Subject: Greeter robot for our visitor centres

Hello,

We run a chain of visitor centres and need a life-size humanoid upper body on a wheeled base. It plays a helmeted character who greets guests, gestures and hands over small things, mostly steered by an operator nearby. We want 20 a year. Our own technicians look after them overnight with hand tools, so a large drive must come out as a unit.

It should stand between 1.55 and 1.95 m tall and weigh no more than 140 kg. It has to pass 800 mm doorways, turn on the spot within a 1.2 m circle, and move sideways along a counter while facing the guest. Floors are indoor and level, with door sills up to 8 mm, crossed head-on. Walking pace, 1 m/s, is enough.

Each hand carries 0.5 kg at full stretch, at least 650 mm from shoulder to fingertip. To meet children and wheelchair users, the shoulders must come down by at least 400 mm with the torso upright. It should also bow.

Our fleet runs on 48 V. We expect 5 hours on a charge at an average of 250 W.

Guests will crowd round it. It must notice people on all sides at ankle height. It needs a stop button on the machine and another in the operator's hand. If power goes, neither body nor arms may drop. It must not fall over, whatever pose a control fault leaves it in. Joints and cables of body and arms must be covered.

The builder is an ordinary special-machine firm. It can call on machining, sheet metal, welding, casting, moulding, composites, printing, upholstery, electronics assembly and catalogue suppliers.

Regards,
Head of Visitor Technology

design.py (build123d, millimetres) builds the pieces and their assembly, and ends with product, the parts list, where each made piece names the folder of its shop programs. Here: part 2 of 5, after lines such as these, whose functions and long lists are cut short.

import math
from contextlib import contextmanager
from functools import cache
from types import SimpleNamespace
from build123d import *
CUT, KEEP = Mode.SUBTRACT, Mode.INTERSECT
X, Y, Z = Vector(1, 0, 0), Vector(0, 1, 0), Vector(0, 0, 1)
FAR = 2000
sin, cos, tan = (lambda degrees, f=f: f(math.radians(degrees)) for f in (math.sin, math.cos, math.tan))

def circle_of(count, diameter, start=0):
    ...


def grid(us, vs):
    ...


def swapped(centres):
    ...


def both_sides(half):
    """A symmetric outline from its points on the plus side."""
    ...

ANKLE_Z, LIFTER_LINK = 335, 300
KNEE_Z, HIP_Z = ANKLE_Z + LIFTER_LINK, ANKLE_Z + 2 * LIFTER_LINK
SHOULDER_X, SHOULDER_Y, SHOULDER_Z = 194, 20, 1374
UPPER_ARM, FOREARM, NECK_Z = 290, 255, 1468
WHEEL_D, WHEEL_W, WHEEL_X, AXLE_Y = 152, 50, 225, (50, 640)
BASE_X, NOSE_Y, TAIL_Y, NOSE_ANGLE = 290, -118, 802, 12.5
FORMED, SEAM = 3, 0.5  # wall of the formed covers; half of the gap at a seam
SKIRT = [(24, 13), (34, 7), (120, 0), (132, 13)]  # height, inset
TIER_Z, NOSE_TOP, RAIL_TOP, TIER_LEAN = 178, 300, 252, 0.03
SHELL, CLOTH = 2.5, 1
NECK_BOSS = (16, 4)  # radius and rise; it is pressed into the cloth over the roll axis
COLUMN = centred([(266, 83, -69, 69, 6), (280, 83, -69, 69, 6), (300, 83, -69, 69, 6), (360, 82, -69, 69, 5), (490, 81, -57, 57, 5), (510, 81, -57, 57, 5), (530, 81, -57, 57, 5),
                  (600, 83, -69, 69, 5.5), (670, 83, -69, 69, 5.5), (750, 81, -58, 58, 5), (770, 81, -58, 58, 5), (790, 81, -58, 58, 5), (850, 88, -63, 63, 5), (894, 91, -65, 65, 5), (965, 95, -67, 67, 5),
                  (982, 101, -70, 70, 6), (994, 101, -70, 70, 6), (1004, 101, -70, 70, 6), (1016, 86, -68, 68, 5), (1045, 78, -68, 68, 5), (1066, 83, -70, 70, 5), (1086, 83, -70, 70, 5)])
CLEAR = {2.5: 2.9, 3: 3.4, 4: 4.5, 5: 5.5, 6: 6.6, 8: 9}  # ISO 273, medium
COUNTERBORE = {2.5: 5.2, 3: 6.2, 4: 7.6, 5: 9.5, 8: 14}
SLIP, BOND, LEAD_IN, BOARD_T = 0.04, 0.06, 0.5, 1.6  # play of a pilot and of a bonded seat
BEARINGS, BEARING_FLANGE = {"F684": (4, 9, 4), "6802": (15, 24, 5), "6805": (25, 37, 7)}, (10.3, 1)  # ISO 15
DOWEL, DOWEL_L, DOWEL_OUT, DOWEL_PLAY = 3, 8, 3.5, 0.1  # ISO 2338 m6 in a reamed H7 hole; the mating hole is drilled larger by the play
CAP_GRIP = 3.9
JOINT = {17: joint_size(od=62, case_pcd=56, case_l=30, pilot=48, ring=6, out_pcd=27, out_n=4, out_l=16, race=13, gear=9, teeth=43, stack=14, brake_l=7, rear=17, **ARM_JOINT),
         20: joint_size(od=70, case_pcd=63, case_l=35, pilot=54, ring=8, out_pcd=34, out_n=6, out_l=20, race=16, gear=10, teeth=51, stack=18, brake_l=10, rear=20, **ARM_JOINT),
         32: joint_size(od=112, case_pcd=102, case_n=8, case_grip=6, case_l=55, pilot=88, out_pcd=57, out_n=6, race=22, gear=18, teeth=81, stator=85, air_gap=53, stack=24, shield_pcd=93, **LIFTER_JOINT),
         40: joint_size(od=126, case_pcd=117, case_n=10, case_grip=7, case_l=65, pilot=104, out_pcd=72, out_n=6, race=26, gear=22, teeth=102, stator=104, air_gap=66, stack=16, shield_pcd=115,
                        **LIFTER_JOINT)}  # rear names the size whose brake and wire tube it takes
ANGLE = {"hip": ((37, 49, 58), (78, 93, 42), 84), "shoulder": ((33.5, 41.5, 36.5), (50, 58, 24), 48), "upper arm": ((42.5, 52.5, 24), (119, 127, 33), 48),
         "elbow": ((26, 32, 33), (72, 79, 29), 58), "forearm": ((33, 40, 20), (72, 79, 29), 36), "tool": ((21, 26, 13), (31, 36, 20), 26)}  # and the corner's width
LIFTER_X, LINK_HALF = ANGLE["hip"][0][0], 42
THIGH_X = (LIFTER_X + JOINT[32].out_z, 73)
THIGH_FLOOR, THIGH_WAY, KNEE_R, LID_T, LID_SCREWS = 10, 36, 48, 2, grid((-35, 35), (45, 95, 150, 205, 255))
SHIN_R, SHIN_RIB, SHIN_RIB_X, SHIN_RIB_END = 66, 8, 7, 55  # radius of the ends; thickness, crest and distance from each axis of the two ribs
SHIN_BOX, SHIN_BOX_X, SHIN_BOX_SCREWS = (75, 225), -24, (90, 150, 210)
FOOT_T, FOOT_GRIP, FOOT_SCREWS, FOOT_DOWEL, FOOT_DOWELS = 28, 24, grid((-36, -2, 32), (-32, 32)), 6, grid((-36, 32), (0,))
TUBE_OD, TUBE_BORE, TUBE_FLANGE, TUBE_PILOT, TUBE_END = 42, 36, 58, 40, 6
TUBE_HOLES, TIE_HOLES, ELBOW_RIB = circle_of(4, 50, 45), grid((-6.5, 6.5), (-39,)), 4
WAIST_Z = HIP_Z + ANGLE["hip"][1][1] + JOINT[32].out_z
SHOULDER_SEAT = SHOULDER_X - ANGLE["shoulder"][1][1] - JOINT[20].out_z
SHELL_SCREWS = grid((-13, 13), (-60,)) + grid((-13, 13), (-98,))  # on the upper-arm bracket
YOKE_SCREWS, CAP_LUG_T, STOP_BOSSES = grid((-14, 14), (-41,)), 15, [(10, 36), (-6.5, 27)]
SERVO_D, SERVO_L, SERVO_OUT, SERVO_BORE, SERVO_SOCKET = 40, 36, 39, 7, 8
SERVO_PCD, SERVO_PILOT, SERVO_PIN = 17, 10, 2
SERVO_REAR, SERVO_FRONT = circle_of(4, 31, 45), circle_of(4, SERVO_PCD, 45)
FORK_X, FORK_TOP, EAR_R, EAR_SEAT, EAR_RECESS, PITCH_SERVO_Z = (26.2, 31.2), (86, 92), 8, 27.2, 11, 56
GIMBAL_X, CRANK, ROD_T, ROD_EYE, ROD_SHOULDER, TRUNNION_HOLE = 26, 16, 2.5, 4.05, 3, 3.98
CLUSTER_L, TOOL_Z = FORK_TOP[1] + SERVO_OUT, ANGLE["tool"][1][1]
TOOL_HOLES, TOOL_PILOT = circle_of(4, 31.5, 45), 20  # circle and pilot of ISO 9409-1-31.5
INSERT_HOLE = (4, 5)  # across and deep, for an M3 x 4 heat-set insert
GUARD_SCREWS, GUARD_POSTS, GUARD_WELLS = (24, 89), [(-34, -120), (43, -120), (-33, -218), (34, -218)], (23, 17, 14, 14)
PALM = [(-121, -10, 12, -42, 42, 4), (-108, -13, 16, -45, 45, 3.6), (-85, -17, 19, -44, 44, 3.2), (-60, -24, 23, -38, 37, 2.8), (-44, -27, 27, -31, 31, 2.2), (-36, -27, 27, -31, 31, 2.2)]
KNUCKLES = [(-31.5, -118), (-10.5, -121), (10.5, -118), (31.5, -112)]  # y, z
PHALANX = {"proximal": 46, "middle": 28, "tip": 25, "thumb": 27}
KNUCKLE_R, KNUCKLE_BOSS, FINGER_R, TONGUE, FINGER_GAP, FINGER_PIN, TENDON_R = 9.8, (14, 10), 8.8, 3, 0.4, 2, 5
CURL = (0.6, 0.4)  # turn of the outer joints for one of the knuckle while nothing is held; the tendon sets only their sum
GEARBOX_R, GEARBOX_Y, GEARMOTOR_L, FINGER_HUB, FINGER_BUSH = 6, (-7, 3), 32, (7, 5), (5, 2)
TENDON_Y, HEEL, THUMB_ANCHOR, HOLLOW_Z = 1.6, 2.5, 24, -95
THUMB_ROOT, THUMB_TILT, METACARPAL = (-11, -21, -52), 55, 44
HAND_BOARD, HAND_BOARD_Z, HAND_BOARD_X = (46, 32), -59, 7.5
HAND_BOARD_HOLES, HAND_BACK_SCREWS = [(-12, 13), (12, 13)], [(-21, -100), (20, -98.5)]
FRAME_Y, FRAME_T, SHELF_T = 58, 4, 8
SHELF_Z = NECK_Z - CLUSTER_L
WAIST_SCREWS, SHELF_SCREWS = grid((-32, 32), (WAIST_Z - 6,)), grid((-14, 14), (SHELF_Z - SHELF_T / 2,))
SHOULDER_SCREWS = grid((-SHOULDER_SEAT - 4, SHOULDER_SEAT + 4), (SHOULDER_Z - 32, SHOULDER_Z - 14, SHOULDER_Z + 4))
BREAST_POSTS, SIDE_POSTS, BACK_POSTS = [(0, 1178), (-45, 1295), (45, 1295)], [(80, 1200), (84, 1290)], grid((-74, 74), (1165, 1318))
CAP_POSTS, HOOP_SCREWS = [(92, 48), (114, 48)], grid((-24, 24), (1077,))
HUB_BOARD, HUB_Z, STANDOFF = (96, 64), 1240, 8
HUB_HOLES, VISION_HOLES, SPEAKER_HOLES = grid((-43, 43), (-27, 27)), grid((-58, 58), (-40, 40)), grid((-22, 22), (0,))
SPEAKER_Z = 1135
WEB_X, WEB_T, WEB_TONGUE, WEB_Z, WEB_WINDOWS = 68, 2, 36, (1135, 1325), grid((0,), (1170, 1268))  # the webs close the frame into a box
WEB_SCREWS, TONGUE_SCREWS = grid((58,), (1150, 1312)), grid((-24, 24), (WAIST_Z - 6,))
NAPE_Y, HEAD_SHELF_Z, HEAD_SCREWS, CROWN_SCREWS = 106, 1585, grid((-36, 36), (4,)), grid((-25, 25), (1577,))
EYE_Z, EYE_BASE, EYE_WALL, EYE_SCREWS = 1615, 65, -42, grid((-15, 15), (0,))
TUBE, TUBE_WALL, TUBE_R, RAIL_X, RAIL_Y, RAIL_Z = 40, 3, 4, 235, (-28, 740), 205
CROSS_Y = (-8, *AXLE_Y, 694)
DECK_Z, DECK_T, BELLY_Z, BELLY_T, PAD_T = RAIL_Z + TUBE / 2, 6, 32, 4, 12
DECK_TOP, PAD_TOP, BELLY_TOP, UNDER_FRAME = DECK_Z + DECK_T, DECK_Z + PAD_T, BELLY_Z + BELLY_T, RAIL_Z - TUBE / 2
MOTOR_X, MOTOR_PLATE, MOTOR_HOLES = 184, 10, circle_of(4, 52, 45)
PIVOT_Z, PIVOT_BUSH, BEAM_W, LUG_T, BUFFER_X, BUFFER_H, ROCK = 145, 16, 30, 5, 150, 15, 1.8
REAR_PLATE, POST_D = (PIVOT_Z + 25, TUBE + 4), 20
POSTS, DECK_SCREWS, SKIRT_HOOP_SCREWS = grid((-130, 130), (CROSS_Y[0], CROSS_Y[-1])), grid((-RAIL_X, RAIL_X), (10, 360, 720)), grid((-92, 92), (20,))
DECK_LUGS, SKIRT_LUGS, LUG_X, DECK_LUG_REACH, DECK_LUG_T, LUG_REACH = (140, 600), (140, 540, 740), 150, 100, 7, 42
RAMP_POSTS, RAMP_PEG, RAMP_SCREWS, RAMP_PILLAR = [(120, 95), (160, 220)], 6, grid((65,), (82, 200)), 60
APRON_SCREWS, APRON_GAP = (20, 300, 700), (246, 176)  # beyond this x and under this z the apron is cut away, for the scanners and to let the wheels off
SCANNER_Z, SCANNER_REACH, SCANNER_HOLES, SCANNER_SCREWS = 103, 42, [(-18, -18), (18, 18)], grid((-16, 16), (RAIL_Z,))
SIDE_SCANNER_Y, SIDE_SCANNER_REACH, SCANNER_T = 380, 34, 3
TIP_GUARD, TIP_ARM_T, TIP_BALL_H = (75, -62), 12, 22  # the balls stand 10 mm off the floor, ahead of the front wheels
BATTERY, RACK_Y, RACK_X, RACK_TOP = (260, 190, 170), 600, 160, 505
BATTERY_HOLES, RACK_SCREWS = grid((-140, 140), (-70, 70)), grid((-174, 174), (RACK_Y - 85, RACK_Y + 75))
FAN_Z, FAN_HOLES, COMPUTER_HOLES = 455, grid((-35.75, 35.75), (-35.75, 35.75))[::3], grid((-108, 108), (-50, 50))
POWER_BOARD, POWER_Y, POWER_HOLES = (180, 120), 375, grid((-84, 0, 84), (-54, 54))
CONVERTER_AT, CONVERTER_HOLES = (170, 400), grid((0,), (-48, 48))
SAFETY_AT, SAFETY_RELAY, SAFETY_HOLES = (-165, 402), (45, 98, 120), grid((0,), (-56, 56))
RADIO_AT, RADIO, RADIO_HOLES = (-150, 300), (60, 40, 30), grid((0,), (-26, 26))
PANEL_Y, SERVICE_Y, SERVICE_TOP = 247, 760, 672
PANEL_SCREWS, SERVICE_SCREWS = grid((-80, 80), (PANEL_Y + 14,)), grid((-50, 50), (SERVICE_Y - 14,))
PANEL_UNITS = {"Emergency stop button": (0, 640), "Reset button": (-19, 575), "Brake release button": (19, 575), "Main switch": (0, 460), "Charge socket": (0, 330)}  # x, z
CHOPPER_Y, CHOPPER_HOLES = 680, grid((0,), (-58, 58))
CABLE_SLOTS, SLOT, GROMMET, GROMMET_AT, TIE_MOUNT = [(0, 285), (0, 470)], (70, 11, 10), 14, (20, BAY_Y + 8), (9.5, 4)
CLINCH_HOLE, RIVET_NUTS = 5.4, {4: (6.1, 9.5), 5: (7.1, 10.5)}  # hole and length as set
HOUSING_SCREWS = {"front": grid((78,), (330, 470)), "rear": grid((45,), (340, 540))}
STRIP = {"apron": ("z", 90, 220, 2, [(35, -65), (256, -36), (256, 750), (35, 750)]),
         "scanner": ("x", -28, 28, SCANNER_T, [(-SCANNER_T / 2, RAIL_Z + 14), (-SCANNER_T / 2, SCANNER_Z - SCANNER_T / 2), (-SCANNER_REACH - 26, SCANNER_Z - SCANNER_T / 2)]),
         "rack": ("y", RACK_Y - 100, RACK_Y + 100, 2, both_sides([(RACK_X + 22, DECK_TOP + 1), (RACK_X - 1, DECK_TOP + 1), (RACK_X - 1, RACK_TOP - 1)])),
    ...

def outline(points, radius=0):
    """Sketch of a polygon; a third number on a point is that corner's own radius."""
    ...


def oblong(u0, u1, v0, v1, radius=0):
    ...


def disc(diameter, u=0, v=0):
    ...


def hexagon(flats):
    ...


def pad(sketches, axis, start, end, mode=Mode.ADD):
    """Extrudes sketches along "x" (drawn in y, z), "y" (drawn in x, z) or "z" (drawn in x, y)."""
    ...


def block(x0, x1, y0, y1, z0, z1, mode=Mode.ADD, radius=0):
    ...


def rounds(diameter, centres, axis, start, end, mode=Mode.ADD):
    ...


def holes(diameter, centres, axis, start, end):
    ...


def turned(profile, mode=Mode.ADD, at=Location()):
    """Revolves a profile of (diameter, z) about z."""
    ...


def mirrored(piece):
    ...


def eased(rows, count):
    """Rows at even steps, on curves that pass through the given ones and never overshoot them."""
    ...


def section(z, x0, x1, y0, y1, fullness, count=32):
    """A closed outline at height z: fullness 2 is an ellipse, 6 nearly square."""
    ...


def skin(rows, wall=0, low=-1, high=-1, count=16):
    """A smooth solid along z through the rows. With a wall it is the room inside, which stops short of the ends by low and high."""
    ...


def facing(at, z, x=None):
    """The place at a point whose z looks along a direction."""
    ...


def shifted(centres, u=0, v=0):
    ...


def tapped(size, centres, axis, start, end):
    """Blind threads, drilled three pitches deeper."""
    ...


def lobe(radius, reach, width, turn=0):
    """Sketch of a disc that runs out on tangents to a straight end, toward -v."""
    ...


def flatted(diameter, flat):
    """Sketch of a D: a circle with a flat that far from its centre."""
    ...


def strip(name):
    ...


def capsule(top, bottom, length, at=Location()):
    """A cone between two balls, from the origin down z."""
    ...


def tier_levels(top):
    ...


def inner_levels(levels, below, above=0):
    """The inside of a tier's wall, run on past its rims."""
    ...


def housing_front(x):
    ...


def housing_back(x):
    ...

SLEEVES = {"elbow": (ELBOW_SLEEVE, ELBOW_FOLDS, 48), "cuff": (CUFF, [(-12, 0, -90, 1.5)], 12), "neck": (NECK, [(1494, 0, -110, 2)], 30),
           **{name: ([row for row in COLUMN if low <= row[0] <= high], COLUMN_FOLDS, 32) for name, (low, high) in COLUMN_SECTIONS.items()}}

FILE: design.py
def cloth_lines(name, bearing):
    """Inner and outer lines across the half of a sleeve that faces the bearing. Folds raise them as the cloth wrinkles."""
    rows, folds, levels = SLEEVES[name]
    net, count = [], 36 if name == "neck" else 20
    for z, x0, x1, y0, y1, fullness in eased(rows, levels):
        line = []
        for angle in (bearing - 90 + 180 * k / count for k in range(-1, count + 2)):
            c, s = cos(angle), sin(angle)
            reach = (abs(c) ** fullness + abs(s) ** fullness) ** (-1 / fullness)
            lift = sum(rise * math.exp(-((z - level - slant * c) / 10) ** 2) * cos(angle - aim) ** 2 for level, slant, aim, rise in folds)
            if name == "neck":
                lift += NECK_BOSS[1] / (1 + (math.hypot(x1 * reach * c, z - NECK_Z) / NECK_BOSS[0]) ** 12)
            line.append(Vector(((x1 if c > 0 else -x0) - CLOTH + lift / 2) * reach * c, (y0 + y1) / 2 + ((y1 - y0) / 2 - CLOTH + lift) * reach * s, z))
        net.append(line)
    for j, line in enumerate(net):
        normals = [(line[k + 1] - line[k - 1]).cross(net[min(j + 1, levels - 1)][k] - net[max(j - 1, 0)][k]).normalized() for k in range(1, count + 2)]
        yield line[1:-1], [p + Vector(n.X, n.Y) * (CLOTH / (1 - n.Z ** 2)) for p, n in zip(line[1:-1], normals)]


def through(points):
    return Edge.make_spline(points, parameters=list(range(len(points))))


def make_cloth_panel(name, bearing):
    """One of the two panels that are sewn into a sleeve."""
    with BuildPart() as part:
        add(Solid.make_loft([Wire([through(outer), Edge.make_line(outer[-1], inner[-1]), through(inner[::-1]), Edge.make_line(inner[0], outer[0])])
                             for inner, outer in cloth_lines(name, bearing)]))
    return part.part


# ================================================================ strain wave joint, made pieces
SHAFT_FLAT, SHAFT_END, SHIELD_GRIP, GRINDING_STOCK = 0.7, 2.2, 4, 0.2


def make_joint_housing(size):
    j, c = JOINT[size], LEAD_IN
    pilot = j.pilot - SLIP
    with BuildPart() as part:
        turned([(j.seat - 2.5, j.gear_z + 1.2), (pilot - 2 * c, j.gear_z + 1.2), (pilot, j.gear_z + 1.2 - c), (pilot, j.gear_z), (j.od, j.gear_z), (j.od, j.rear_z + c),
                (j.od - 2 * c, j.rear_z), (j.stator + 2 * c, j.rear_z), (j.stator, j.rear_z + c), (j.stator, j.stator_z), (j.seat + 2 * c, j.stator_z),
                (j.seat, j.stator_z + c), (j.seat, j.gear_z - 1), (j.seat - 2.5, j.gear_z - 1)])
        tapped(j.case_m, j.case_holes, "z", j.gear_z, j.case_grip - j.case_l - 1.5)
        tapped(j.cap_m, j.shield_holes, "z", j.rear_z, j.rear_z + 7)
    return part.part


def make_end_shield(size):
    """Screwed to the housing, metal on metal. Its bearing floats in the bore, and a wave washer on the brake's face preloads it."""
    j, c = JOINT[size], LEAD_IN
    pilot, heads = j.stator - SLIP, j.rear_z - SHIELD_GRIP
    rim = [(j.od, j.rear_z), (j.od, heads), (j.board, heads)] if j.stator > j.board else [(j.board, j.rear_z)]
    with BuildPart() as part:
        turned([(j.seat + 2 * c, j.shield_z), (pilot - 2 * c, j.shield_z), (pilot, j.shield_z - c), (pilot, j.rear_z), *rim, (j.board, j.board_z), (j.cup, j.board_z),
                (j.cup, j.brake_z), (j.seat, j.brake_z), (j.seat, j.shield_z - c)])
        holes(CLEAR[j.cap_m], j.shield_holes, "z", j.rear_z, heads)
        holes(HEADS[CAP][j.cap_m][0] + 0.4, j.shield_holes, "z", heads, j.board_z)
        tapped(j.cap_m, j.cap_holes, "z", j.board_z, j.board_z + 6)
        holes(4.5, j.lead_holes, "z", j.shield_z, j.brake_z)
        holes(j.cap_m, j.brake_holes, "z", j.shield_z, j.brake_z)
    return part.part


def make_rotor_shaft(size, stock=0):
    """Stock is what the journals keep for grinding."""
    j, c = JOINT[size], LEAD_IN
    d, fit, front, rear = j.journal, j.journal + stock, -j.race - 1, j.magnet_z - SHAFT_END
    with BuildPart() as part:
        turned([(j.bore, front), (d - 2 * c, front), (fit, front - c - stock / 2), (fit, j.stator_z), (d + 2, j.stator_z), (d + 3, j.stator_z - c), (d + 3, j.shield_z + c), (d + 2, j.shield_z),
                (fit, j.shield_z), (fit, rear + c + stock / 2), (d - 2 * c, rear), (j.bore, rear)])
        block(d / 2 - SHAFT_FLAT, d, -d, d, j.gear_z + 2, front, CUT)  # drives the wave generator
        block(d / 2 - SHAFT_FLAT, d, -d, d, rear, j.brake_z - 0.5, CUT)  # drives brake disc and code disc
    return part.part


def make_output_flange(size):
    j, c = JOINT[size], LEAD_IN
    upper, lower = j.spigot - SLIP, j.tube + 6 - SLIP
    with BuildPart() as part:
        turned([(j.tube + BOND + 2 * c, -2), (lower - 2 * c, -2), (lower, c - 2), (lower, 2.5), (j.flange, 2.5), (j.flange, j.out_z), (upper, j.out_z), (upper, j.out_z + 2 - c),
                (upper - 2 * c, j.out_z + 2), (j.spigot - 3, j.out_z + 2), (j.tube - 2, 5), (j.tube - 2, 4), (j.tube + BOND, 4), (j.tube + BOND, c - 2)])
        holes(CLEAR[j.out_m], j.out_holes, "z", 0, j.out_z)
        holes(DOWEL, [j.dowel], "z", 0, j.out_z)
    return part.part


def make_wire_tube(size):
    j = JOINT[size]
    return make_ring(j.tube - 2, j.tube, j.magnet_z - 4.5, 4)


def make_joint_cap(size):
    """Stands on the driver board."""
    j = JOINT[size]
    d, h, window = j.board, j.cap_h, j.plug / 2 + 1
    with BuildPart() as part:
        turned([(0, h), (d - 5, h), (d, h - 2.5), (d, 0), (d - 2.6, 0), (d - 2.6, h - 3), (d - 6, h - 1.3), (0, h - 1.3)])
        rounds(3.4 * j.cap_m, j.cap_holes, "z", 0, h - 1)
        turned([(0, h), (d - 5, h), (d, h - 2.5), (d, 0), (0, 0)], KEEP)
        holes(CLEAR[j.cap_m], j.cap_holes, "z", 0, h)
        pad([Rot(0, 0, 60 + 120 * k) * Pos(j.cap_pcd / 2, 0) * lobe(j.cap_m + 0.1, 8, 2 * j.cap_m + 0.2, 90) for k in range(3)], "z", CAP_GRIP, h, CUT)
        block(d / 2 - 6, d, -window, window, 0, h, CUT)  # the bus plug
    return part.part


def make_driver_board(size):
    j = JOINT[size]
    with BuildPart() as part:
        pad(disc(j.board), "z", 0, BOARD_T)
        pad(disc(j.board_hole), "z", 0, BOARD_T, CUT)
        holes(j.cap_m + 0.2, j.cap_holes, "z", 0, BOARD_T)
    return part.part


def make_board(size, centres, hole):
    with BuildPart() as part:
        with BuildSketch():
            RectangleRounded(*size, 3)
        extrude(amount=BOARD_T)
        holes(hole, centres, "z", 0, BOARD_T)
    return part.part


# ================================================================ links
def pattern(centres, axis, at=(0, 0)):
    """A joint's holes on a leg; across x the joint's own x points along z."""
    return shifted(swapped(centres) if axis == "x" else centres, *at)


def case_seat(size, axis, seat, far, at=(0, 0)):
    """Pilot bore and counterbored holes for a joint's case."""
    j, way = JOINT[size], math.copysign(1, far - seat)
    holes(j.pilot, [at], axis, seat, far)
    holes(CLEAR[j.case_m], pattern(j.case_holes, axis, at), axis, seat, far)
    holes(COUNTERBORE[j.case_m], pattern(j.case_holes, axis, at), axis, seat + way * j.case_grip, far)


def output_seat(size, axis, seat, far, grip=None, at=(0, 0), way=1):
    """Pilot bore, dowel hole and screw holes for a joint's output flange; the heads are sunk to the grip. Way is -1 where the joint's own x points down."""
    j = JOINT[size]
    holes(j.spigot, [at], axis, seat, far)
    holes(DOWEL + DOWEL_PLAY, pattern([(way * j.dowel[0], 0)], axis, at), axis, seat, far)
    holes(CLEAR[j.out_m], pattern(j.out_holes, axis, at), axis, seat, far)
    if grip:
        holes(COUNTERBORE[j.out_m], pattern(j.out_holes, axis, at), axis, seat + grip, far)


def servo_seat(axis, seat, far, pin):
    """Pilot bore and holes for a servo's output; its clocking pin stands at the given angle."""
    holes(SERVO_PILOT, [(0, 0)], axis, seat, far)
    holes(CLEAR[2.5], SERVO_FRONT, axis, seat, far)
    holes(SERVO_PIN + DOWEL_PLAY, circle_of(1, SERVO_PCD, pin), axis, seat, far)


def angle(name):
    (a0, a1, ra), (b0, b1, rb), width = ANGLE[name]
    with BuildPart(mode=Mode.PRIVATE) as legs:
        pad(lobe(ra, b0, width), "x", a0, a1)
        pad(lobe(rb, a0, width, 90), "z", -b1, -b0)
        block(a0, a1, -width / 2, width / 2, -b1, -b0)
    add(legs.part)
    return a0, a1, -b0, -b1


def tube_seat(inner, outer):
    holes(TUBE_PILOT, [(0, 0)], "z", inner, outer)
    holes(CLEAR[4], TUBE_HOLES, "z", inner, outer)


def make_lifter_foot():
    (x0, x1), base = THIGH_X, PAD_TOP - ANKLE_Z
    with BuildPart() as part:
        pad(lobe(KNEE_R, -base - FOOT_T, 2 * LINK_HALF), "x", x0, x1)
        block(-48, x1, -LINK_HALF, LINK_HALF, base, base + FOOT_T)
        output_seat(40, "x", x0, x1, THIGH_FLOOR)
        block(x0 + THIGH_FLOOR, x1, -5.5, 5.5, base, 0, CUT)  # wire way
        holes(CLEAR[8], FOOT_SCREWS, "z", base, base + FOOT_T)
        holes(COUNTERBORE[8], FOOT_SCREWS, "z", base + FOOT_GRIP, base + FOOT_T)
        holes(FOOT_DOWEL + DOWEL_PLAY, FOOT_DOWELS, "z", base, base + FOOT_T)
    return part.part


def link_outline(lower, upper, half, blend):
    """Sketch of a bar with a disc on each axis of the lifter."""
    with BuildSketch() as sketch:
        for z, radius in ((0, lower), (LIFTER_LINK, upper)):
            with Locations((0, z)):
                Circle(radius)
        Rectangle(2 * half, LIFTER_LINK, align=(Align.CENTER, Align.MIN))
        fillet([v for v in sketch.vertices() if abs(abs(v.X) - half) < 0.01 and 1 < v.Y < LIFTER_LINK - 1], blend)
    return sketch.face()


def make_lower_link():
    x0, x1, _ = ANGLE["hip"][0]
    with BuildPart() as part:
        pad(link_outline(SHIN_R, SHIN_R, LINK_HALF, 20), "x", x0, x1)
        for z in (0, LIFTER_LINK):
            case_seat(40, "x", x0, x1, (0, z))
        for side in (1, -1):
            block(SHIN_RIB_X, x0, side * (LINK_HALF - SHIN_RIB), side * LINK_HALF, SHIN_RIB_END, LIFTER_LINK - SHIN_RIB_END)
            tapped(4, grid(((x0 + x1) / 2,), SHIN_BOX_SCREWS), "y", side * LINK_HALF, side * (LINK_HALF - 9))
    return part.part


def make_lower_link_box():
    with BuildPart() as part:
        strip("shin")
        holes(CLEAR[4], grid((LIFTER_X + 6,), SHIN_BOX_SCREWS), "y", -50, 50)
        holes(CLEAR[4], grid((-6, 6), (LIFTER_LINK / 2,)), "x", -FAR, 0)  # cable tie
    return part.part


def make_upper_link():
    x0, x1 = THIGH_X
    with BuildPart() as part:
        pad(link_outline(KNEE_R, LINK_HALF, LINK_HALF, 20), "x", x0, x1)
        pad(link_outline(KNEE_R - 4, LINK_HALF - 4, THIGH_WAY / 2, 10), "x", x0 + THIGH_FLOOR, x1, CUT)
        output_seat(40, "x", x0, x0 + THIGH_FLOOR, way=-1)
        output_seat(32, "x", x0, x0 + THIGH_FLOOR, at=(0, LIFTER_LINK))
        tapped(4, LID_SCREWS, "x", x1, x1 - 9)
    return part.part


def make_upper_link_lid():
    with BuildPart() as part:
        pad(link_outline(KNEE_R, LINK_HALF, LINK_HALF, 20), "x", THIGH_X[1], THIGH_X[1] + LID_T)
        holes(CLEAR[4], LID_SCREWS, "x", 0, 100)
    return part.part


HIP_HOOP_SCREWS = grid((-26, 26), (-61,))


def make_hip_bracket():
    with BuildPart() as part:
        a0, a1, b0, b1 = angle("hip")
        case_seat(32, "x", a0, a1)
        output_seat(32, "z", b1, b0)
        holes(4, HIP_HOOP_SCREWS, "x", a0, a1)
    return part.part


def make_shoulder_yoke():
    with BuildPart() as part:
        a0, a1, b0, b1 = angle("shoulder")
        case_seat(20, "x", a0, a1)
        output_seat(20, "z", b1, b0)
        holes(3, YOKE_SCREWS, "x", a0, a1)
    return part.part


def make_upper_arm_bracket():
    with BuildPart() as part:
        a0, a1, b0, b1 = angle("upper arm")
        output_seat(20, "x", a0, a1, 6, way=-1)
        case_seat(17, "z", b0, b1)
        block(a1 - 4, a1, -3.25, 3.25, -48, 0, CUT)  # wire way
        holes(14, [(0, -48)], "x", a0, a1)
        holes(CLEAR[3], TIE_HOLES, "x", a0, a1)
        holes(3, SHELL_SCREWS, "x", a0, a1)
    return part.part


def make_elbow_bracket():
    half = ANGLE["elbow"][2] / 2
    with BuildPart() as part:
        a0, a1, b0, b1 = angle("elbow")
        case_seat(17, "x", a0, a1)
        tube_seat(b0, b1)
        block(a0 - ELBOW_RIB, a0, -half, half, b0, -34)
        holes(38, grid((-34, 34), (-52,)), "x", a0 - ELBOW_RIB, a1)  # room for the forearm guard
    return part.part


def make_forearm_bracket():
    with BuildPart() as part:
        a0, a1, b0, b1 = angle("forearm")
        output_seat(17, "x", a0, a1, 4, way=-1)
        tube_seat(b0, b1)
        block(a1 - 3, a1, -3.25, 3.25, -48, 0, CUT)  # wire way
        holes(12, [(0, -48)], "x", a0, a1)
        holes(CLEAR[3], TIE_HOLES, "x", a0, a1)
    return part.part


def make_tool_bracket():
    with BuildPart() as part:
        a0, a1, b0, b1 = angle("tool")
        servo_seat("x", a0, a1, 90)
        holes(COUNTERBORE[2.5], SERVO_FRONT, "x", a0 + 3, a1)
        block(a1 - 2.5, a1, -2.1, 2.1, b1, 0, CUT)  # wire way
        holes(TOOL_PILOT, [(0, 0)], "z", b0, b1)
        holes(CLEAR[3], TOOL_HOLES, "z", b0, b1)
    return part.part


UPPER_TUBE = UPPER_ARM - ANGLE["upper arm"][1][0] - JOINT[17].out_z - ANGLE["elbow"][1][1]
FORE_TUBE = FOREARM - CLUSTER_L - ANGLE["forearm"][1][1]


def make_arm_tube(length, bore, size, centres, pin, pin_circle):
    """From its flange at z = 0 to its closed end, which bolts to a drive."""
    c, pilot = LEAD_IN, TUBE_PILOT - SLIP
    with BuildPart() as part:
        turned([(TUBE_BORE, -2), (pilot - 2 * c, -2), (pilot, c - 2), (pilot, 0), (TUBE_FLANGE, 0), (TUBE_FLANGE, TUBE_END), (TUBE_OD, TUBE_END), (TUBE_OD, length - c),
                (TUBE_OD - 2 * c, length), (bore + 2 * c, length), (bore, length - c), (bore, length - TUBE_END + 2), (TUBE_BORE, length - TUBE_END + 2)])
        holes(4, TUBE_HOLES, "z", 0, TUBE_END)
        holes(CLEAR[size], centres, "z", length - TUBE_END, length)
        holes(pin + DOWEL_PLAY, circle_of(1, pin_circle, -90), "z", length - TUBE_END, length)
    return part.part


def make_upper_arm_tube():
    return make_arm_tube(UPPER_TUBE, JOINT[17].spigot, 4, JOINT[17].out_holes, DOWEL, JOINT[17].out_pcd)


def make_forearm_tube():
    return make_arm_tube(FORE_TUBE, SERVO_PILOT, 2.5, SERVO_FRONT, SERVO_PIN, SERVO_PCD)


def make_fork():
    (inner, outer), (under, top), half = FORK_X, FORK_TOP, SERVO_D / 2 - 2
    with BuildPart() as part:
        pad(lobe(EAR_R, top, 2 * EAR_R, 180), "x", -outer, outer)
        pad(outline(both_sides([(EAR_R, 12), (EAR_R, 22, 10), (half, 40), (half, top)])), "x", -outer, half)
        pad(outline(both_sides([(inner, -20, 0), (inner, under, 4.5)])), "y", -30, 30, CUT)
        holes(BEARINGS["F684"][1], [(0, 0)], "x", -outer, outer)  # both seats are reamed in one pass
        for side in (1, -1):  # each bearing goes in from outside, up to its flange
            holes(EAR_RECESS, [(0, 0)], "x", side * outer, side * (outer - BEARING_FLANGE[1]))
        holes(CLEAR[3], shifted(SERVO_REAR, 0, PITCH_SERVO_Z), "x", -outer, -inner)
        holes(CLEAR[3], SERVO_REAR, "z", under, top)
        holes(14, [(0, 0)], "z", under, top)
        for side in (1, -1):
            holes(3, [(0, GUARD_SCREWS[0])], "x", side * outer, side * inner)
            tapped(3, [(0, GUARD_SCREWS[1])], "x", side * outer, side * (outer - 6))
    return part.part


def make_gimbal():
    back = SERVO_L / 2
    with BuildPart() as part:
        pad(lobe(7, back + 4, 14, 90), "x", -GIMBAL_X, GIMBAL_X)
        pad(oblong(-16, 16, -16, 16, 5), "y", back, back + 4)
        block(-SERVO_D / 2 - 0.5, SERVO_D / 2 + 0.5, -20, back, -20, 20, CUT)
        holes(CLEAR[3], SERVO_REAR, "y", back, back + 4)
        holes(12, [(0, 0)], "y", back, back + 4)
        holes(TRUNNION_HOLE, [(0, 0)], "x", -GIMBAL_X, GIMBAL_X)  # reamed H7: the ISO 2338 m6 trunnions are 0.012 to 0.032 tight
        holes(3, [(CRANK, 0)], "x", SERVO_D / 2, GIMBAL_X)
    return part.part


CRANK_L = GIMBAL_X + FORK_X[0] - SERVO_OUT


def make_crank():
    with BuildPart() as part:
        pad(lobe(12.5, CRANK, 9, 180), "z", 0, CRANK_L)
        pad(disc(9, 0, CRANK), "z", 0, CRANK_L)
        servo_seat("z", 0, CRANK_L, 0)
        holes(COUNTERBORE[2.5], SERVO_FRONT, "z", 3, CRANK_L)
        tapped(3, [(0, CRANK)], "z", CRANK_L, CRANK_L - 6)
    return part.part


def make_push_rod():
    with BuildPart() as part:
        with BuildSketch():
            with Locations((0, PITCH_SERVO_Z / 2)):
                SlotCenterToCenter(PITCH_SERVO_Z, 9, rotation=90)
        extrude(amount=ROD_T)
        holes(ROD_EYE, grid((0,), (0, PITCH_SERVO_Z)), "z", 0, ROD_T)
    return part.part


# ================================================================ torso and head frames
def make_waist_plate():
    ring = JOINT[32].ring
    with BuildPart() as part:
        block(-WEB_X, WEB_X, -FRAME_Y, FRAME_Y, -ring, 0, radius=22)
        case_seat(32, "z", 0, -ring)
        for side in (1, -1):
            tapped(5, shifted(WAIST_SCREWS, 0, -WAIST_Z), "y", side * FRAME_Y, side * (FRAME_Y - 9))
            tapped(5, shifted(TONGUE_SCREWS, 0, -WAIST_Z), "x", side * WEB_X, side * (WEB_X - 9.5))
    return part.part


def make_torso_web():
    with BuildPart() as part:
        strip("web")
        pad([oblong(side * WEB_TONGUE, side * FAR, 0, WEB_Z[0], 8) for side in (1, -1)], "x", 0, FAR, CUT)
        holes(72, WEB_WINDOWS, "x", 0, FAR)
        holes(CLEAR[5], TONGUE_SCREWS, "x", 0, FAR)
        holes(CLINCH_HOLE, WEB_SCREWS, "y", -FAR, FAR)
        holes(CLEAR[4], shifted(VISION_HOLES, 0, HUB_Z), "y", -FAR, FAR)  # room for the tips of the vision computer's screws
    return part.part


def make_shoulder_plate():
    ring = JOINT[20].ring
    with BuildPart() as part:
        pad(outline([(-FRAME_Y, -38), (FRAME_Y, -38), (FRAME_Y, 43, 12), (-10, 43, 12), (-FRAME_Y, 10)]), "x", 0, ring)
        rounds(10, STOP_BOSSES, "x", ring, ring + 6)  # the yoke meets them 5 degrees past each end of its range
        case_seat(20, "x", 0, ring, (SHOULDER_Y, 0))
        for side in (1, -1):
            tapped(4, [(ring / 2, z - SHOULDER_Z) for _, z in shoulder_screws(side)[:3]], "y", side * FRAME_Y, side * (FRAME_Y - 7))
    return part.part


def shoulder_screws(side):
    """At the back the joint's case leaves room for a screw above it and two below."""
    return SHOULDER_SCREWS if side < 0 else grid((-SHOULDER_SEAT - 4, SHOULDER_SEAT + 4), (SHOULDER_Z - 32, SHOULDER_Z - 16, SHOULDER_Z + 20))


def make_torso_plate(side):
    """The front (-1) or back (1) plate of the torso frame."""
    edge, top = SHOULDER_SEAT + 9, SHOULDER_Z + (10 if side < 0 else 26)
    with BuildPart() as part:
        pad(outline(both_sides([(40, WAIST_Z - 13), (40, 1095), (92, 1165), (98, 1295), (edge, SHOULDER_Z - 38), (edge, top)]), 4), "y", 0, FRAME_T)
        pad([oblong(s * 32, s * 108, SHOULDER_Z - 34, top - 16, 8) for s in (1, -1)] + [oblong(-32, 32, HUB_Z - 45, HUB_Z + 45, 10)], "y", 0, FRAME_T, CUT)
        for diameter, centres in [(CLEAR[5], WAIST_SCREWS), (CLEAR[4], shoulder_screws(side) + SHELF_SCREWS + both_sides(WEB_SCREWS)), (3, HOOP_SCREWS),
                                  (3.9 if side < 0 else 12, BREAST_POSTS + both_sides(SIDE_POSTS))]:  # at the back, a way for the driver
            holes(diameter, centres, "y", 0, FRAME_T)
        if side < 0:
            holes(3, shifted(HUB_HOLES, 0, HUB_Z), "y", 0, FRAME_T)
        else:
            holes(4, BACK_POSTS + shifted(VISION_HOLES, 0, HUB_Z), "y", 0, FRAME_T)
            holes(3, shifted(SPEAKER_HOLES, 0, SPEAKER_Z), "y", 0, FRAME_T)
    return part.part


def make_neck_shelf():
    with BuildPart() as part:
        block(-20, 20, -FRAME_Y, FRAME_Y, -SHELF_T, 0)
        servo_seat("z", -SHELF_T, 0, 180)
        holes(COUNTERBORE[2.5], SERVO_FRONT, "z", -SHELF_T, -3)
        for side in (1, -1):
            tapped(4, shifted(SHELF_SCREWS, 0, -SHELF_Z), "y", side * FRAME_Y, side * (FRAME_Y - 7))
    return part.part


def tool_flange(face, way):
    """Pilot and insert holes of a printed piece that stands on a tool bracket."""
    pad(disc(TOOL_PILOT - 0.4), "z", face, face - 2 * way)
    holes(INSERT_HOLE[0], TOOL_HOLES, "z", face, face + INSERT_HOLE[1] * way)


def make_head_frame():
    foot, shelf = NECK_Z + TOOL_Z, HEAD_SHELF_Z
    with BuildPart() as part:
        turned([(0, foot), (50, foot), (66, foot + 14), (66, shelf + 4), (60, shelf + 4), (60, foot + 15), (48, foot + 9), (0, foot + 9)])
        with BuildPart():
            block(-42, 42, EYE_WALL, 50, shelf, shelf + 4, radius=6)
            rounds(10, HEAD_SCREWS, "z", shelf - 8, shelf)
            pad(disc(62), "z", shelf, shelf + 4, CUT)
        block(-34, 34, EYE_WALL, EYE_WALL + 4, shelf, EYE_Z + 14)
        for x in (-34, 31):
            pad(outline([(EYE_WALL, shelf + 1), (-10, shelf + 1), (EYE_WALL + 4, EYE_Z + 14), (EYE_WALL, EYE_Z + 14)]), "x", x, x + 3)
        tool_flange(foot, 1)
        holes(CLEAR[3], shifted(EYE_SCREWS, 0, EYE_Z), "y", EYE_WALL, EYE_WALL + 4)
        holes(2.8, HEAD_SCREWS, "z", shelf - 8, shelf + 4)
        pad(disc(6, 0, 47), "z", shelf - 14, shelf)  # the camera's cable is tied to it
    return part.part


def hoop(row, z0, z1, wall):
    """A ring that fills the column's sleeve at one of its rows."""
    _, _, x, _, y, fullness = row
    for inset, mode in ((CLOTH, Mode.ADD), (CLOTH + wall, CUT)):
        pad(Face(section(0, inset - x, x - inset, inset - y, y - inset, fullness, 48)), "z", z0, z1, mode)


def make_foot_hoop():
    with BuildPart() as part:
        hoop(COLUMN[0], PAD_TOP, COLUMN[1][0] - 2, SHELL)
        for x, y in SKIRT_HOOP_SCREWS:
            block(x * 0.865, x * 1.08, y - 8, y + 8, PAD_TOP, PAD_TOP + 4)
        holes(CLEAR[4], SKIRT_HOOP_SCREWS, "z", PAD_TOP, PAD_TOP + 4)
        block(70, 90, -9, 9, PAD_TOP, PAD_TOP + 24, CUT)  # wire way
    return part.part


def make_sleeve_pad(face, z):
    """Bridges from a link's face to the sleeve."""
    _, _, x, _, y, fullness = next(row for row in COLUMN if row[0] == z)
    with BuildPart() as part:
        pad(Face(section(0, CLOTH - x, x - CLOTH, CLOTH - y, y - CLOTH, fullness, 48)), "z", -10, 10)
        block(face, FAR, -16, 16, -10, 10, KEEP)
    return part.part


def make_hip_hoop():
    row, face = max(COLUMN, key=lambda r: r[2]), ANGLE["hip"][0][1]
    centres = [(y, HIP_Z - z) for y, z in HIP_HOOP_SCREWS]
    with BuildPart() as part:
        hoop(row, row[0] + 4, row[0] + 20, 3)
        block(face, face + 4, row[3] + 3, row[4] - 3, row[0] + 4, row[0] + 20)
        holes(CLEAR[4], centres, "x", face, face + 4)
        holes(8.5, centres, "x", face + 4, 120)
    return part.part


def make_waist_hoop():
    row, face = COLUMN[-1], FRAME_Y + FRAME_T
    with BuildPart() as part:
        hoop(row, row[0] - 16, row[0] - 2, 3)
        block(-32, 32, face, face + 5, row[0] - 16, row[0] - 2)
        block(-FAR, FAR, 0.3, FAR, 0, FAR, KEEP)
        holes(CLEAR[3], HOOP_SCREWS, "y", face, 100)
        holes(6.5, HOOP_SCREWS, "y", face + 4, 100)
    return part.part


SHAFT_D, SHAFT_HOLE, HUB_SOCKET = flatted(3, 1), flatted(3 + BOND, 1 + BOND / 2), hexagon(FINGER_HUB[0] + 0.2)


def finger_fork(length):
    block(-20, 20, -TONGUE - 0.3, TONGUE + 0.3, -length - 20, -length + 8.5, CUT)
    block(-HEEL - 1.4, -HEEL - 0.1, -TONGUE - 0.3, TONGUE + 0.3, 5.2 - length, 8.5 - length)  # the next segment's heel lies on it when the finger is straight
    holes(FINGER_PIN - 0.04, [(0, -length)], "y", -20, 20)  # the pin's knurl, 2.3 across, bites here; it is drawn plain


def finger_tongue(curl):
    """Hollows a segment's root round the ball before it, and leaves a tongue."""
    room = FINGER_R + FINGER_GAP
    block(-20, 20, -20, 20, -5.5, 20, CUT)
    Sphere(room, rotation=(90, 0, 0), mode=CUT)
    pad(oblong(-room - 0.3, 20, 0, 30).rotate(Axis.Z, 90 * curl), "y", -20, 20, CUT)
    pad(lobe(TENDON_R - 0.5, 11, 7), "y", -TONGUE, TONGUE)
    block(-HEEL, HEEL, 0.5, TONGUE, 0, 7.8)
    holes(FINGER_PIN + 0.25, [(0, 0)], "y", -20, 20)


def tendon_way(length, way):
    """The tendon (way 1) and the elastic cord (-1) cross the first segment from one side to the other."""
    return Vector(way * TENDON_R, way * TENDON_Y, -7), Vector(-way * TENDON_R, way * TENDON_Y, 8 - length)


def tendon_groove(y):
    """Sketch of the groove along a gearmotor's back; the tendon's crimp bears on its end."""
    return oblong(GEARBOX_R - 1, GEARBOX_R + 1.1, y - 0.6, y + 0.6)

def make_first_segment(length):
    with BuildPart() as part:
        capsule(KNUCKLE_R, FINGER_R, length)
        d, half = KNUCKLE_BOSS
        turned([(0, -half), (d - 2, -half), (d, 1 - half), (d, half - 1), (d - 2, half), (0, half)], at=Rot(90, 0, 0))
        room = GEARBOX_R + 1
        pad(outline([(room, -room, room - 0.1), (room, 20), (-20, 20), (-20, -room)]), "y", GEARBOX_Y[0] - FINGER_GAP, GEARBOX_Y[1] + FINGER_GAP, CUT)
        pad(HUB_SOCKET, "y", 0, 20, CUT)
        holes(FINGER_BUSH[0] + 0.2, [(0, 0)], "y", -20, 0)
        block(-1.6, 1.6, -20, 20, 0, 20, CUT)  # both cheeks slide over the shaft; hub and bush then lock them on it
        finger_fork(length)
        holes(2.4, [(TENDON_R + 0.8, TENDON_Y)], "z", 0, -7.5)
        holes(3.4, [(0.8 - TENDON_R, -TENDON_Y)], "z", 0, -9.5)  # the cord's knot
        for way in (1, -1):
            a, b = tendon_way(length, way)
            extrude(facing(a - (b - a) * 0.1, b - a) * disc(2), (b - a).length * 1.15, mode=CUT)
    return part.part


def make_middle_segment():
    with BuildPart() as part:
        capsule(FINGER_R + 0.2, FINGER_R, PHALANX["middle"])
        finger_tongue(CURL[0])
        finger_fork(PHALANX["middle"])
        holes(2, [(-TENDON_R, TENDON_Y), (TENDON_R, -TENDON_Y)], "z", -6, -PHALANX["middle"])
    return part.part


def make_fingertip(curl):
    with BuildPart() as part:
        capsule(FINGER_R + 0.2, 7.5, PHALANX["tip"] - 7.5)
        finger_tongue(curl)
        holes(2, [(-TENDON_R, TENDON_Y), (TENDON_R, -TENDON_Y)], "z", -6, -16)  # the crimps of tendon and cord are bonded here
    return part.part


METACARPAL_END = Pos(-5, 0, -3) * Rot(0, THUMB_TILT, 0) * Pos(0, 0, -METACARPAL) * Rot(0, 0, 180)
THUMB_MOTOR = facing(Vector(THUMB_ROOT) + Z * (GEARBOX_Y[1] + 1), Y, X)


def gearmotor_socket(place, start, end):
    gap = 0.1
    extrude(place * Pos(0, 0, start) * oblong(-GEARBOX_R - gap, GEARBOX_R + gap, GEARBOX_Y[0] - gap, GEARBOX_Y[1] + gap), end - start, dir=place.z_axis.direction, mode=CUT)


def make_thumb_base():
    with BuildPart() as part:
        capsule(11.5, 12.5, METACARPAL - 10, METACARPAL_END * Pos(0, -1, 0) * Rot(180, 0, 0))
        split(bisect_by=Plane(METACARPAL_END).offset(KNUCKLE_R + 0.6), keep=Keep.TOP)
        pad(disc(13), "z", -8, 0)
        split(bisect_by=Plane.XY, keep=Keep.BOTTOM)
        gearmotor_socket(METACARPAL_END, 0, GEARMOTOR_L)
        extrude(METACARPAL_END * Pos(0, -2, GEARMOTOR_L - 8) * oblong(-20, 0, -3.5, 3.5), 8, dir=METACARPAL_END.z_axis.direction, mode=CUT)  # leads
        extrude(METACARPAL_END * tendon_groove(TENDON_Y), THUMB_ANCHOR + 1, dir=METACARPAL_END.z_axis.direction, mode=CUT)
        extrude(METACARPAL_END * facing((0, TENDON_Y - 0.4, THUMB_ANCHOR + 1.5), X) * disc(3), 20, mode=CUT)
        pad(HUB_SOCKET, "z", -FINGER_HUB[1] - 0.5, 0, CUT)
    return part.part


def palm_blank():
    add(skin(PALM, count=10))
    for y, z in KNUCKLES:
        room = KNUCKLE_R + 0.6
        pad(outline([(-30, z + room), (room, z + room, room - 0.1), (room, z - 30), (-30, z - 30)]), "y", y - (20 if y < -30 else 10.6), y + (20 if y > 30 else 10.6), CUT)
        block(0, 30, y - (20 if y < -30 else 10.6), y + (20 if y > 30 else 10.6), z - 30, z + 3, CUT)


def handed(piece, side):
    return piece if side > 0 else mirrored(piece)


def make_palm(side):
    with BuildPart() as part:
        palm_blank()
        block(GEARBOX_R, 40, -60, 60, -140, -TOOL_Z - 6.8, CUT)
        block(19, 40, -5, 5, -60, 0, CUT)  # wire way
        block(-40, -1.5, -60, -4, -80, THUMB_ROOT[2] + 1, CUT, 8)  # the thumb swings here
        gearmotor_socket(THUMB_MOTOR, -30, GEARMOTOR_L)
        pad(outline([(1, -43), (9, -43), (9, -55), (32, -55), (32, -64), (1, -64)]), "x", -5.5, 10, CUT)  # its leads
        holes(8, [(-29, -61)], "x", -2, 10)  # the thumb's leads
        for y, z in KNUCKLES:
            low, high = sorted(y + side * v for v in GEARBOX_Y)
            block(0, 10, y - 10.6, y + 10.6, z, z + KNUCKLE_R + 0.6, CUT)
            block(-GEARBOX_R, 10, low - 0.1, high + 0.1, z, z + GEARMOTOR_L + 0.1, CUT)
            block(-GEARBOX_R, 1 - GEARBOX_R, low - 0.1, high + 0.1, z + 13.1, z + 14.9)  # rib in the motor's neck
        centres = shifted(HAND_BOARD_HOLES, 0, HAND_BOARD_Z)
        rounds(5, centres, "x", 0, HAND_BOARD_X)
        holes(1.7, centres + shifted(HAND_BACK_SCREWS, -2 * side), "x", -1, 10)
        tool_flange(-TOOL_Z, -1)
    return handed(part.part, side)


def make_hand_back(side):
    with BuildPart() as part:
        palm_blank()
        with BuildPart(mode=CUT):
            add(skin(PALM, 1.8, count=10))
            block(0, 40, -60, 60, HOLLOW_Z, 0, KEEP)
        block(GEARBOX_R, 40, -60, 60, -140, -TOOL_Z - 7, KEEP)
        pad([tendon_groove(y + side * TENDON_Y) for y, _ in KNUCKLES], "z", -140, HOLLOW_Z, CUT)
        holes(2.5, shifted(HAND_BACK_SCREWS, -2 * side), "x", 0, 30)
        holes(4.8, shifted(HAND_BACK_SCREWS, -2 * side), "x", GEARBOX_R + 4, 30)
    return handed(part.part, side)


# ================================================================ chassis
def box_tube(axis, start, end, width=TUBE):
    for wall, mode in ((0, Mode.ADD), (TUBE_WALL, CUT)):
        pad(oblong(wall - width / 2, width / 2 - wall, wall - TUBE / 2, TUBE / 2 - wall, TUBE_R - wall), axis, start, end, mode)


def make_frame_rail():
    with BuildPart() as part:
        box_tube("y", *RAIL_Y)
        holes(RIVET_NUTS[5][0], [(0, y) for x, y in DECK_SCREWS if x > 0], "z", 0, TUBE)
        holes(RIVET_NUTS[4][0], grid(APRON_SCREWS, (0,)) + shifted(SCANNER_SCREWS, SIDE_SCANNER_Y, -RAIL_Z), "x", -TUBE, TUBE)
    return part.part


def make_cross_member():
    with BuildPart() as part:
        box_tube("x", TUBE / 2 - RAIL_X, RAIL_X - TUBE / 2)
        holes(RIVET_NUTS[4][0], shifted(SCANNER_SCREWS, 0, -RAIL_Z), "y", -TUBE, 0)  # they also vent the welded tube
    return part.part


def make_axle_beam():
    with BuildPart() as part:
        box_tube("x", -MOTOR_X, MOTOR_X, BEAM_W)
        holes(PIVOT_BUSH, [(0, 0)], "y", -TUBE, TUBE)
    return part.part


def make_pivot_bush():
    half, bore, seat = TUBE / 2 - 0.4, 12.1, PIVOT_BUSH + 0.08
    with BuildPart() as part:
        turned([(bore, -half), (15, -half), (seat, 1 - half), (seat, half - 1), (15, half), (bore, half)])
    return part.part


def make_plate(sketch, thickness, *drillings):
    """A flat plate with groups of holes, each a diameter and its centres."""
    with BuildPart() as part:
        pad(sketch, "z", 0, thickness)
        for diameter, centres in drillings:
            holes(diameter, centres, "z", 0, thickness)
    return part.part


def make_motor_plate(top, width):
    with BuildPart() as part:
        add(make_plate(lobe(36, top - WHEEL_D / 2, width, 180), MOTOR_PLATE, (40.3, [(0, 0)]), (CLEAR[5], MOTOR_HOLES)))
        block(-10.5, 10.5, -40, 0, 0, MOTOR_PLATE, CUT)  # the shaft drops out here
    return part.part


def make_pivot_lug():
    return make_plate(lobe(16, RAIL_Z - PIVOT_Z + 8, 44, 180), LUG_T, (12.3, [(0, 0)]))


def make_foot_pad():
    return make_plate(oblong(-102, 102, -46, 64, 6), PAD_T, (8, FOOT_SCREWS), (FOOT_DOWEL, FOOT_DOWELS), (4, SKIRT_HOOP_SCREWS))


def make_tip_arm():
    """Reaches forward from the first cross member, under the apron."""
    y, front, back = TIP_GUARD[1], CROSS_Y[0] - TUBE / 2 + TUBE_R, CROSS_Y[0] + TUBE / 2 - TUBE_R
    with BuildPart() as part:
        pad(outline([(back, UNDER_FRAME), (front, UNDER_FRAME), (front - 10, BELLY_TOP + 44, 20), (y - 12, BELLY_TOP + 26, 6), (y - 12, BELLY_TOP), (front, BELLY_TOP), (back, BELLY_TOP + 40, 20)]),
            "x", -TIP_ARM_T / 2, TIP_ARM_T / 2)
        tapped(8, [(0, y)], "z", BELLY_TOP, BELLY_TOP + 15)
    return part.part


def make_belly_post():
    with BuildPart() as part:
        pad(disc(POST_D), "z", 0, UNDER_FRAME - BELLY_TOP)
        tapped(6, [(0, 0)], "z", 0, 10)
    return part.part


def lug_places(along):
    """Where the lugs meet each cover's outer wall; x points inward."""
    return {"nose": [Pos(s * LUG_X, NOSE_Y + LUG_X * tan(NOSE_ANGLE)) * Rot(0, 0, 90 + s * NOSE_ANGLE) for s in (1, -1)],
            "tail": [Pos(s * 110, TAIL_Y) * Rot(0, 0, -90) for s in (1, -1)],
            1: [Pos(BASE_X, y) * Rot(0, 0, 180) for y in along], -1: [Pos(-BASE_X, y) for y in along]}


def lug_holes(places, reach):
    return [tuple((place * Pos(reach, 0)).position)[:2] for place in places]


def deck_lug_screws():
    return lug_holes(sum(lug_places(DECK_LUGS).values(), []), DECK_LUG_REACH)


def skirt_lug_screws():
    return lug_holes(sum(lug_places(SKIRT_LUGS).values(), []), LUG_REACH + 5)


def chassis_plan(tail):
    edge = RAIL_X + TUBE / 2
    return outline(both_sides([(60, -78), (edge, -36), (edge, tail)]), 6)


def cable_slot(grow):
    x, y, radius = (size + grow for size in SLOT)
    return oblong(-x, x, -y, y, radius)


def make_deck_plate():
    with BuildPart() as part:
        add(make_plate(chassis_plan(SERVICE_Y + 2), DECK_T, (CLEAR[5], DECK_SCREWS), (5, shifted(BATTERY_HOLES, 0, RACK_Y)), (3, shifted(POWER_HOLES, 0, POWER_Y)),
                       (4, deck_lug_screws() + RACK_SCREWS + PANEL_SCREWS + SERVICE_SCREWS + both_sides(RAMP_SCREWS)),
                       (4, shifted(CONVERTER_HOLES, *CONVERTER_AT) + shifted(SAFETY_HOLES, *SAFETY_AT) + shifted(RADIO_HOLES, *RADIO_AT)),
                       (RAMP_PEG + 0.5, both_sides(RAMP_POSTS))))
        block(-110, 110, -100, 72, 0, DECK_T, CUT, 6)
        pad([Pos(*at) * cable_slot(0) for at in CABLE_SLOTS], "z", 0, DECK_T, CUT)
    return part.part


def make_belly_plate():
    with BuildPart() as part:
        add(make_plate(chassis_plan(TAIL_Y - 28), BELLY_T, (CLEAR[6], POSTS), (CLEAR[8], both_sides([TIP_GUARD])), (4.5, skirt_lug_screws())))
        pad([oblong(s * 174, s * 300, y - (120 if y < 100 else 74), y + 74, 8) for s in (1, -1) for y in AXLE_Y], "z", 0, BELLY_T, CUT)
    return part.part


def inner_wall(levels, z):
    (z0, i0), (z1, i1) = inner_levels(levels, 0)[1:3]
    return i0 + (i1 - i0) * (z - z0) / (z1 - z0), z


def make_deck_lug():
    wall = lambda z: inner_wall(tier_levels(RAIL_TOP), z)
    with BuildPart() as part:
        pad(outline([wall(DECK_TOP - 24), (FORMED + 5, DECK_TOP - 24), (22, DECK_TOP), (DECK_LUG_REACH + 6, DECK_TOP), (DECK_LUG_REACH + 6, DECK_TOP + DECK_LUG_T), wall(DECK_TOP + DECK_LUG_T)]), "y", -15, 15)
        holes(CLEAR[4] + 0.5, [(DECK_LUG_REACH, 0)], "z", 0, FAR)
    return part.part


def make_skirt_lug():
    wall = lambda z: inner_wall(SKIRT, z)
    with BuildPart() as part:
        pad(outline([wall(BELLY_TOP), (LUG_REACH + 12, BELLY_TOP), (LUG_REACH + 12, BELLY_TOP + 12), (24, BELLY_TOP + 12), (13, BELLY_TOP + 40), wall(BELLY_TOP + 40)]), "y", -12, 12)
        holes(2.8, [(LUG_REACH + 5, 0)], "z", 0, FAR)
    return part.part


def make_housing_lug(end):
    """Bonded to the rear housing's wall, it reaches behind the edge of the front panel or the service panel."""
    (x, _), _ = HOUSING_SCREWS[end]
    way, seat, edge, outside = (1, PANEL_Y + 1, STRIP["front"][2] + 4, housing_front) if end == "front" else (-1, SERVICE_Y - 2, STRIP["service"][2] + 4, housing_back)
    wall = lambda at, off=0: (at, outside(at) + way * (FORMED + off))
    with BuildPart() as part:
        pad(outline([(x - 8, seat + 13 * way), (x - 8, seat), (edge, seat), wall(edge), wall(edge + 50), wall(edge + 50, 5), (edge + 12, seat + 13 * way)]), "z", -12, 12)
        holes(2.8, [(x, 0)], "y", seat, seat + 13 * way)
    return part.part


def make_apron():
    with BuildPart() as part:
        strip("apron")
        pad(oblong(APRON_GAP[0], FAR, 0, APRON_GAP[1], 3), "y", -FAR, FAR, CUT)
        holes(CLEAR[4], grid(APRON_SCREWS, (RAIL_Z,)), "x", 250, 260)
    return part.part


def make_scanner_bracket():
    with BuildPart() as part:
        strip("scanner")
        holes(CLEAR[4], SCANNER_SCREWS, "y", -5, 5)
        holes(CLEAR[3], shifted(SCANNER_HOLES, 0, -SCANNER_REACH) + shifted(SCANNER_HOLES, 0, -SIDE_SCANNER_REACH), "z", 0, FAR)
    return part.part


def make_rack():
    with BuildPart() as part:
        strip("rack")
        holes(CLEAR[4], RACK_SCREWS, "z", 0, FAR)
        holes(CLINCH_HOLE, shifted(COMPUTER_HOLES, 0, RACK_Y), "z", 0, FAR)
        holes(CLINCH_HOLE, shifted(FAN_HOLES, RACK_Y, FAN_Z), "x", -FAR, FAR)
        holes(74, [(RACK_Y, FAN_Z)], "x", -FAR, FAR)
    return part.part


def make_front_panel():
    with BuildPart() as part:
        strip("front")
        holes(CLEAR[4], PANEL_SCREWS, "z", 0, RAIL_TOP)
        holes(3.9, both_sides(HOUSING_SCREWS["front"]), "y", 0, FAR)
    return part.part


def make_service_panel():
    with BuildPart() as part:
        strip("service")
        holes(CLEAR[4], SERVICE_SCREWS, "z", 0, RAIL_TOP)
        holes(22.3, PANEL_UNITS.values(), "y", 0, FAR)  # IEC 60947-5-1
        holes(3.9, both_sides(HOUSING_SCREWS["rear"]), "y", 0, FAR)
        holes(CLINCH_HOLE, shifted(CHOPPER_HOLES, 0, CHOPPER_Y), "z", SERVICE_TOP - 5, FAR)
        holes(GROMMET, [GROMMET_AT], "z", SERVICE_TOP - 5, FAR)
    return part.part


# ================================================================ bought parts
HEADS = {"ISO4762": {2.5: (4.5, 2.5, 2), 3: (5.5, 3, 2.5), 4: (7, 4, 3), 5: (8.5, 5, 4), 6: (10, 6, 5), 8: (13, 8, 6)},
         "ISO7380": {3: (5.7, 1.65, 2), 4: (7.6, 2.2, 2.5), 5: (9.5, 2.75, 3), 6: (10.5, 3.3, 4)}, "TAPPING": {2.2: (4.2, 1.8, 1.5), 3.5: (6.9, 2.6, 2.5)}}  # across, high, key
SCREW_NAMES = {"ISO4762": "Cap screw M", "ISO7380": "Button screw M", "TAPPING": "Tapping screw "}


def make_screw(standard, size, length):
    across, high, key = HEADS[standard][size]
    crown = [(across, high)] if standard == "ISO4762" else [(across, high / 3), (across * 0.6, high)]
    with BuildPart() as part:
        turned([(0, -length), (size, -length), (size, 0), (across, 0), *crown, (0, high)])
        pad(hexagon(key), "z", high * 0.4, high, CUT)
    return part.part


def make_shoulder_screw(shoulder, length, size, thread, across, high):
    with BuildPart() as part:
        turned([(0, -length - thread), (size, -length - thread), (size, -length), (shoulder, -length), (shoulder, 0), (across, 0), (across, high), (0, high)])
        pad(hexagon(shoulder / 2), "z", high * 0.4, high, CUT)
    return part.part


def make_ring(bore, outside, start, end):
    with BuildPart() as part:
        turned([(bore, start), (outside, start), (outside, end), (bore, end)])
    return part.part


def make_nut(size, flats, high):
    return make_plate(hexagon(flats), high, (size, [(0, 0)]))


def make_lock_nut():
    with BuildPart() as part:
        add(make_nut(10, 16, 8.4))
        turned([(10, 8.4), (15, 8.4), (12.8, 11.4), (10, 11.4)])
    return part.part


def make_clinch_nut():
    with BuildPart() as part:
        turned([(4, -0.9), (CLINCH_HOLE, -0.9), (CLINCH_HOLE, 0), (7.9, 0), (7.9, 2), (4, 2)])
    return part.part


def make_rivet_nut(size):  # as set; its flush head is left out
    d, length = RIVET_NUTS[size]
    with BuildPart() as part:
        turned([(size + 0.4, 0), (d, 0), (d, -TUBE_WALL), (d + 2, -TUBE_WALL), (d + 2, -4.5), (d, -4.5), (d, -length), (size, -length), (size, -4.5), (size + 0.4, -4.5)])
    return part.part


def make_grommet():
    with BuildPart() as part:
        turned([(GROMMET - 4, -4), (GROMMET, -4), (GROMMET + 1.6, -2), (GROMMET, -2), (GROMMET, 0), (GROMMET + 4, 0), (GROMMET + 2, 2), (GROMMET - 4, 2)])
    return part.part


def make_edge_trim():
    with BuildPart() as part:
        pad(cable_slot(2.5), "z", -1.5, DECK_T + 1.5)
        pad(cable_slot(5) - cable_slot(0), "z", 0, DECK_T, CUT)
        pad(cable_slot(-1.5), "z", -1.5, DECK_T + 1.5, CUT)
    return part.part


def make_bearing_ring(number, outer):
    bore, outside, width = BEARINGS[number]
    parting, track, play = bore + 0.32 * (outside - bore), bore + 0.25 * (outside - bore), 0.05 * outer
    low, high, skin_d = 0.35 * width + play, 0.65 * width - play, outside if outer else bore
    with BuildPart() as part:  # the balls are drawn as a band of the outer ring that runs in the inner ring's groove
        turned([(skin_d, 0), *((d + 2 * play, z) for d, z in ((parting, 0), (parting, low), (track, low), (track, high), (parting, high), (parting, width))), (skin_d, width)])
        if outer and number.startswith("F"):
            turned(grid((outside, BEARING_FLANGE[0]), (width,)) + grid((BEARING_FLANGE[0], outside), (width - BEARING_FLANGE[1],)))
    return part.part


def make_cross_roller_outer(size):
    j = JOINT[size]
    pilot = j.pilot - SLIP
    with BuildPart() as part:
        turned([(j.pilot - 3, 2), (pilot - 1, 2), (pilot, 1.5), (pilot, 0), (j.od, 0), (j.od, -j.race), (j.teeth + 3, -j.race), (j.teeth + 3, 4 - j.race),
                (j.flange + 0.1, 4 - j.race), (j.flange + 0.1, -1), (j.pilot - 3, -1)])
        holes(CLEAR[j.case_m], j.case_holes, "z", -j.race, 0)
    return part.part


def make_cross_roller_inner(size):
    j = JOINT[size]
    with BuildPart() as part:
        add(make_ring(j.tube + 6, j.flange, 3 - j.race, 2.5))
        holes(j.out_m, j.out_holes, "z", 2.5, 5 - j.race)
    return part.part


def make_lip_seal(size):
    j = JOINT[size]
    with BuildPart() as part:
        turned([(j.pilot - 3, -1), (j.pilot - 3, 2), (j.flange + 1.5, 2), (j.flange + 0.02, 0.6), (j.flange + 0.02, 0), (j.flange + 3, 1), (j.flange + 3, -1)])
    return part.part


def make_circular_spline(size):
    j = JOINT[size]
    with BuildPart() as part:
        turned([(j.teeth + 0.1, -j.race), (j.od, -j.race), (j.od, j.gear_z), (j.pilot, j.gear_z), (j.pilot, j.gear_z + 1.5), (j.teeth + 0.1, j.gear_z + 1.5)])
        holes(CLEAR[j.case_m], j.case_holes, "z", j.gear_z, 0)
    return part.part
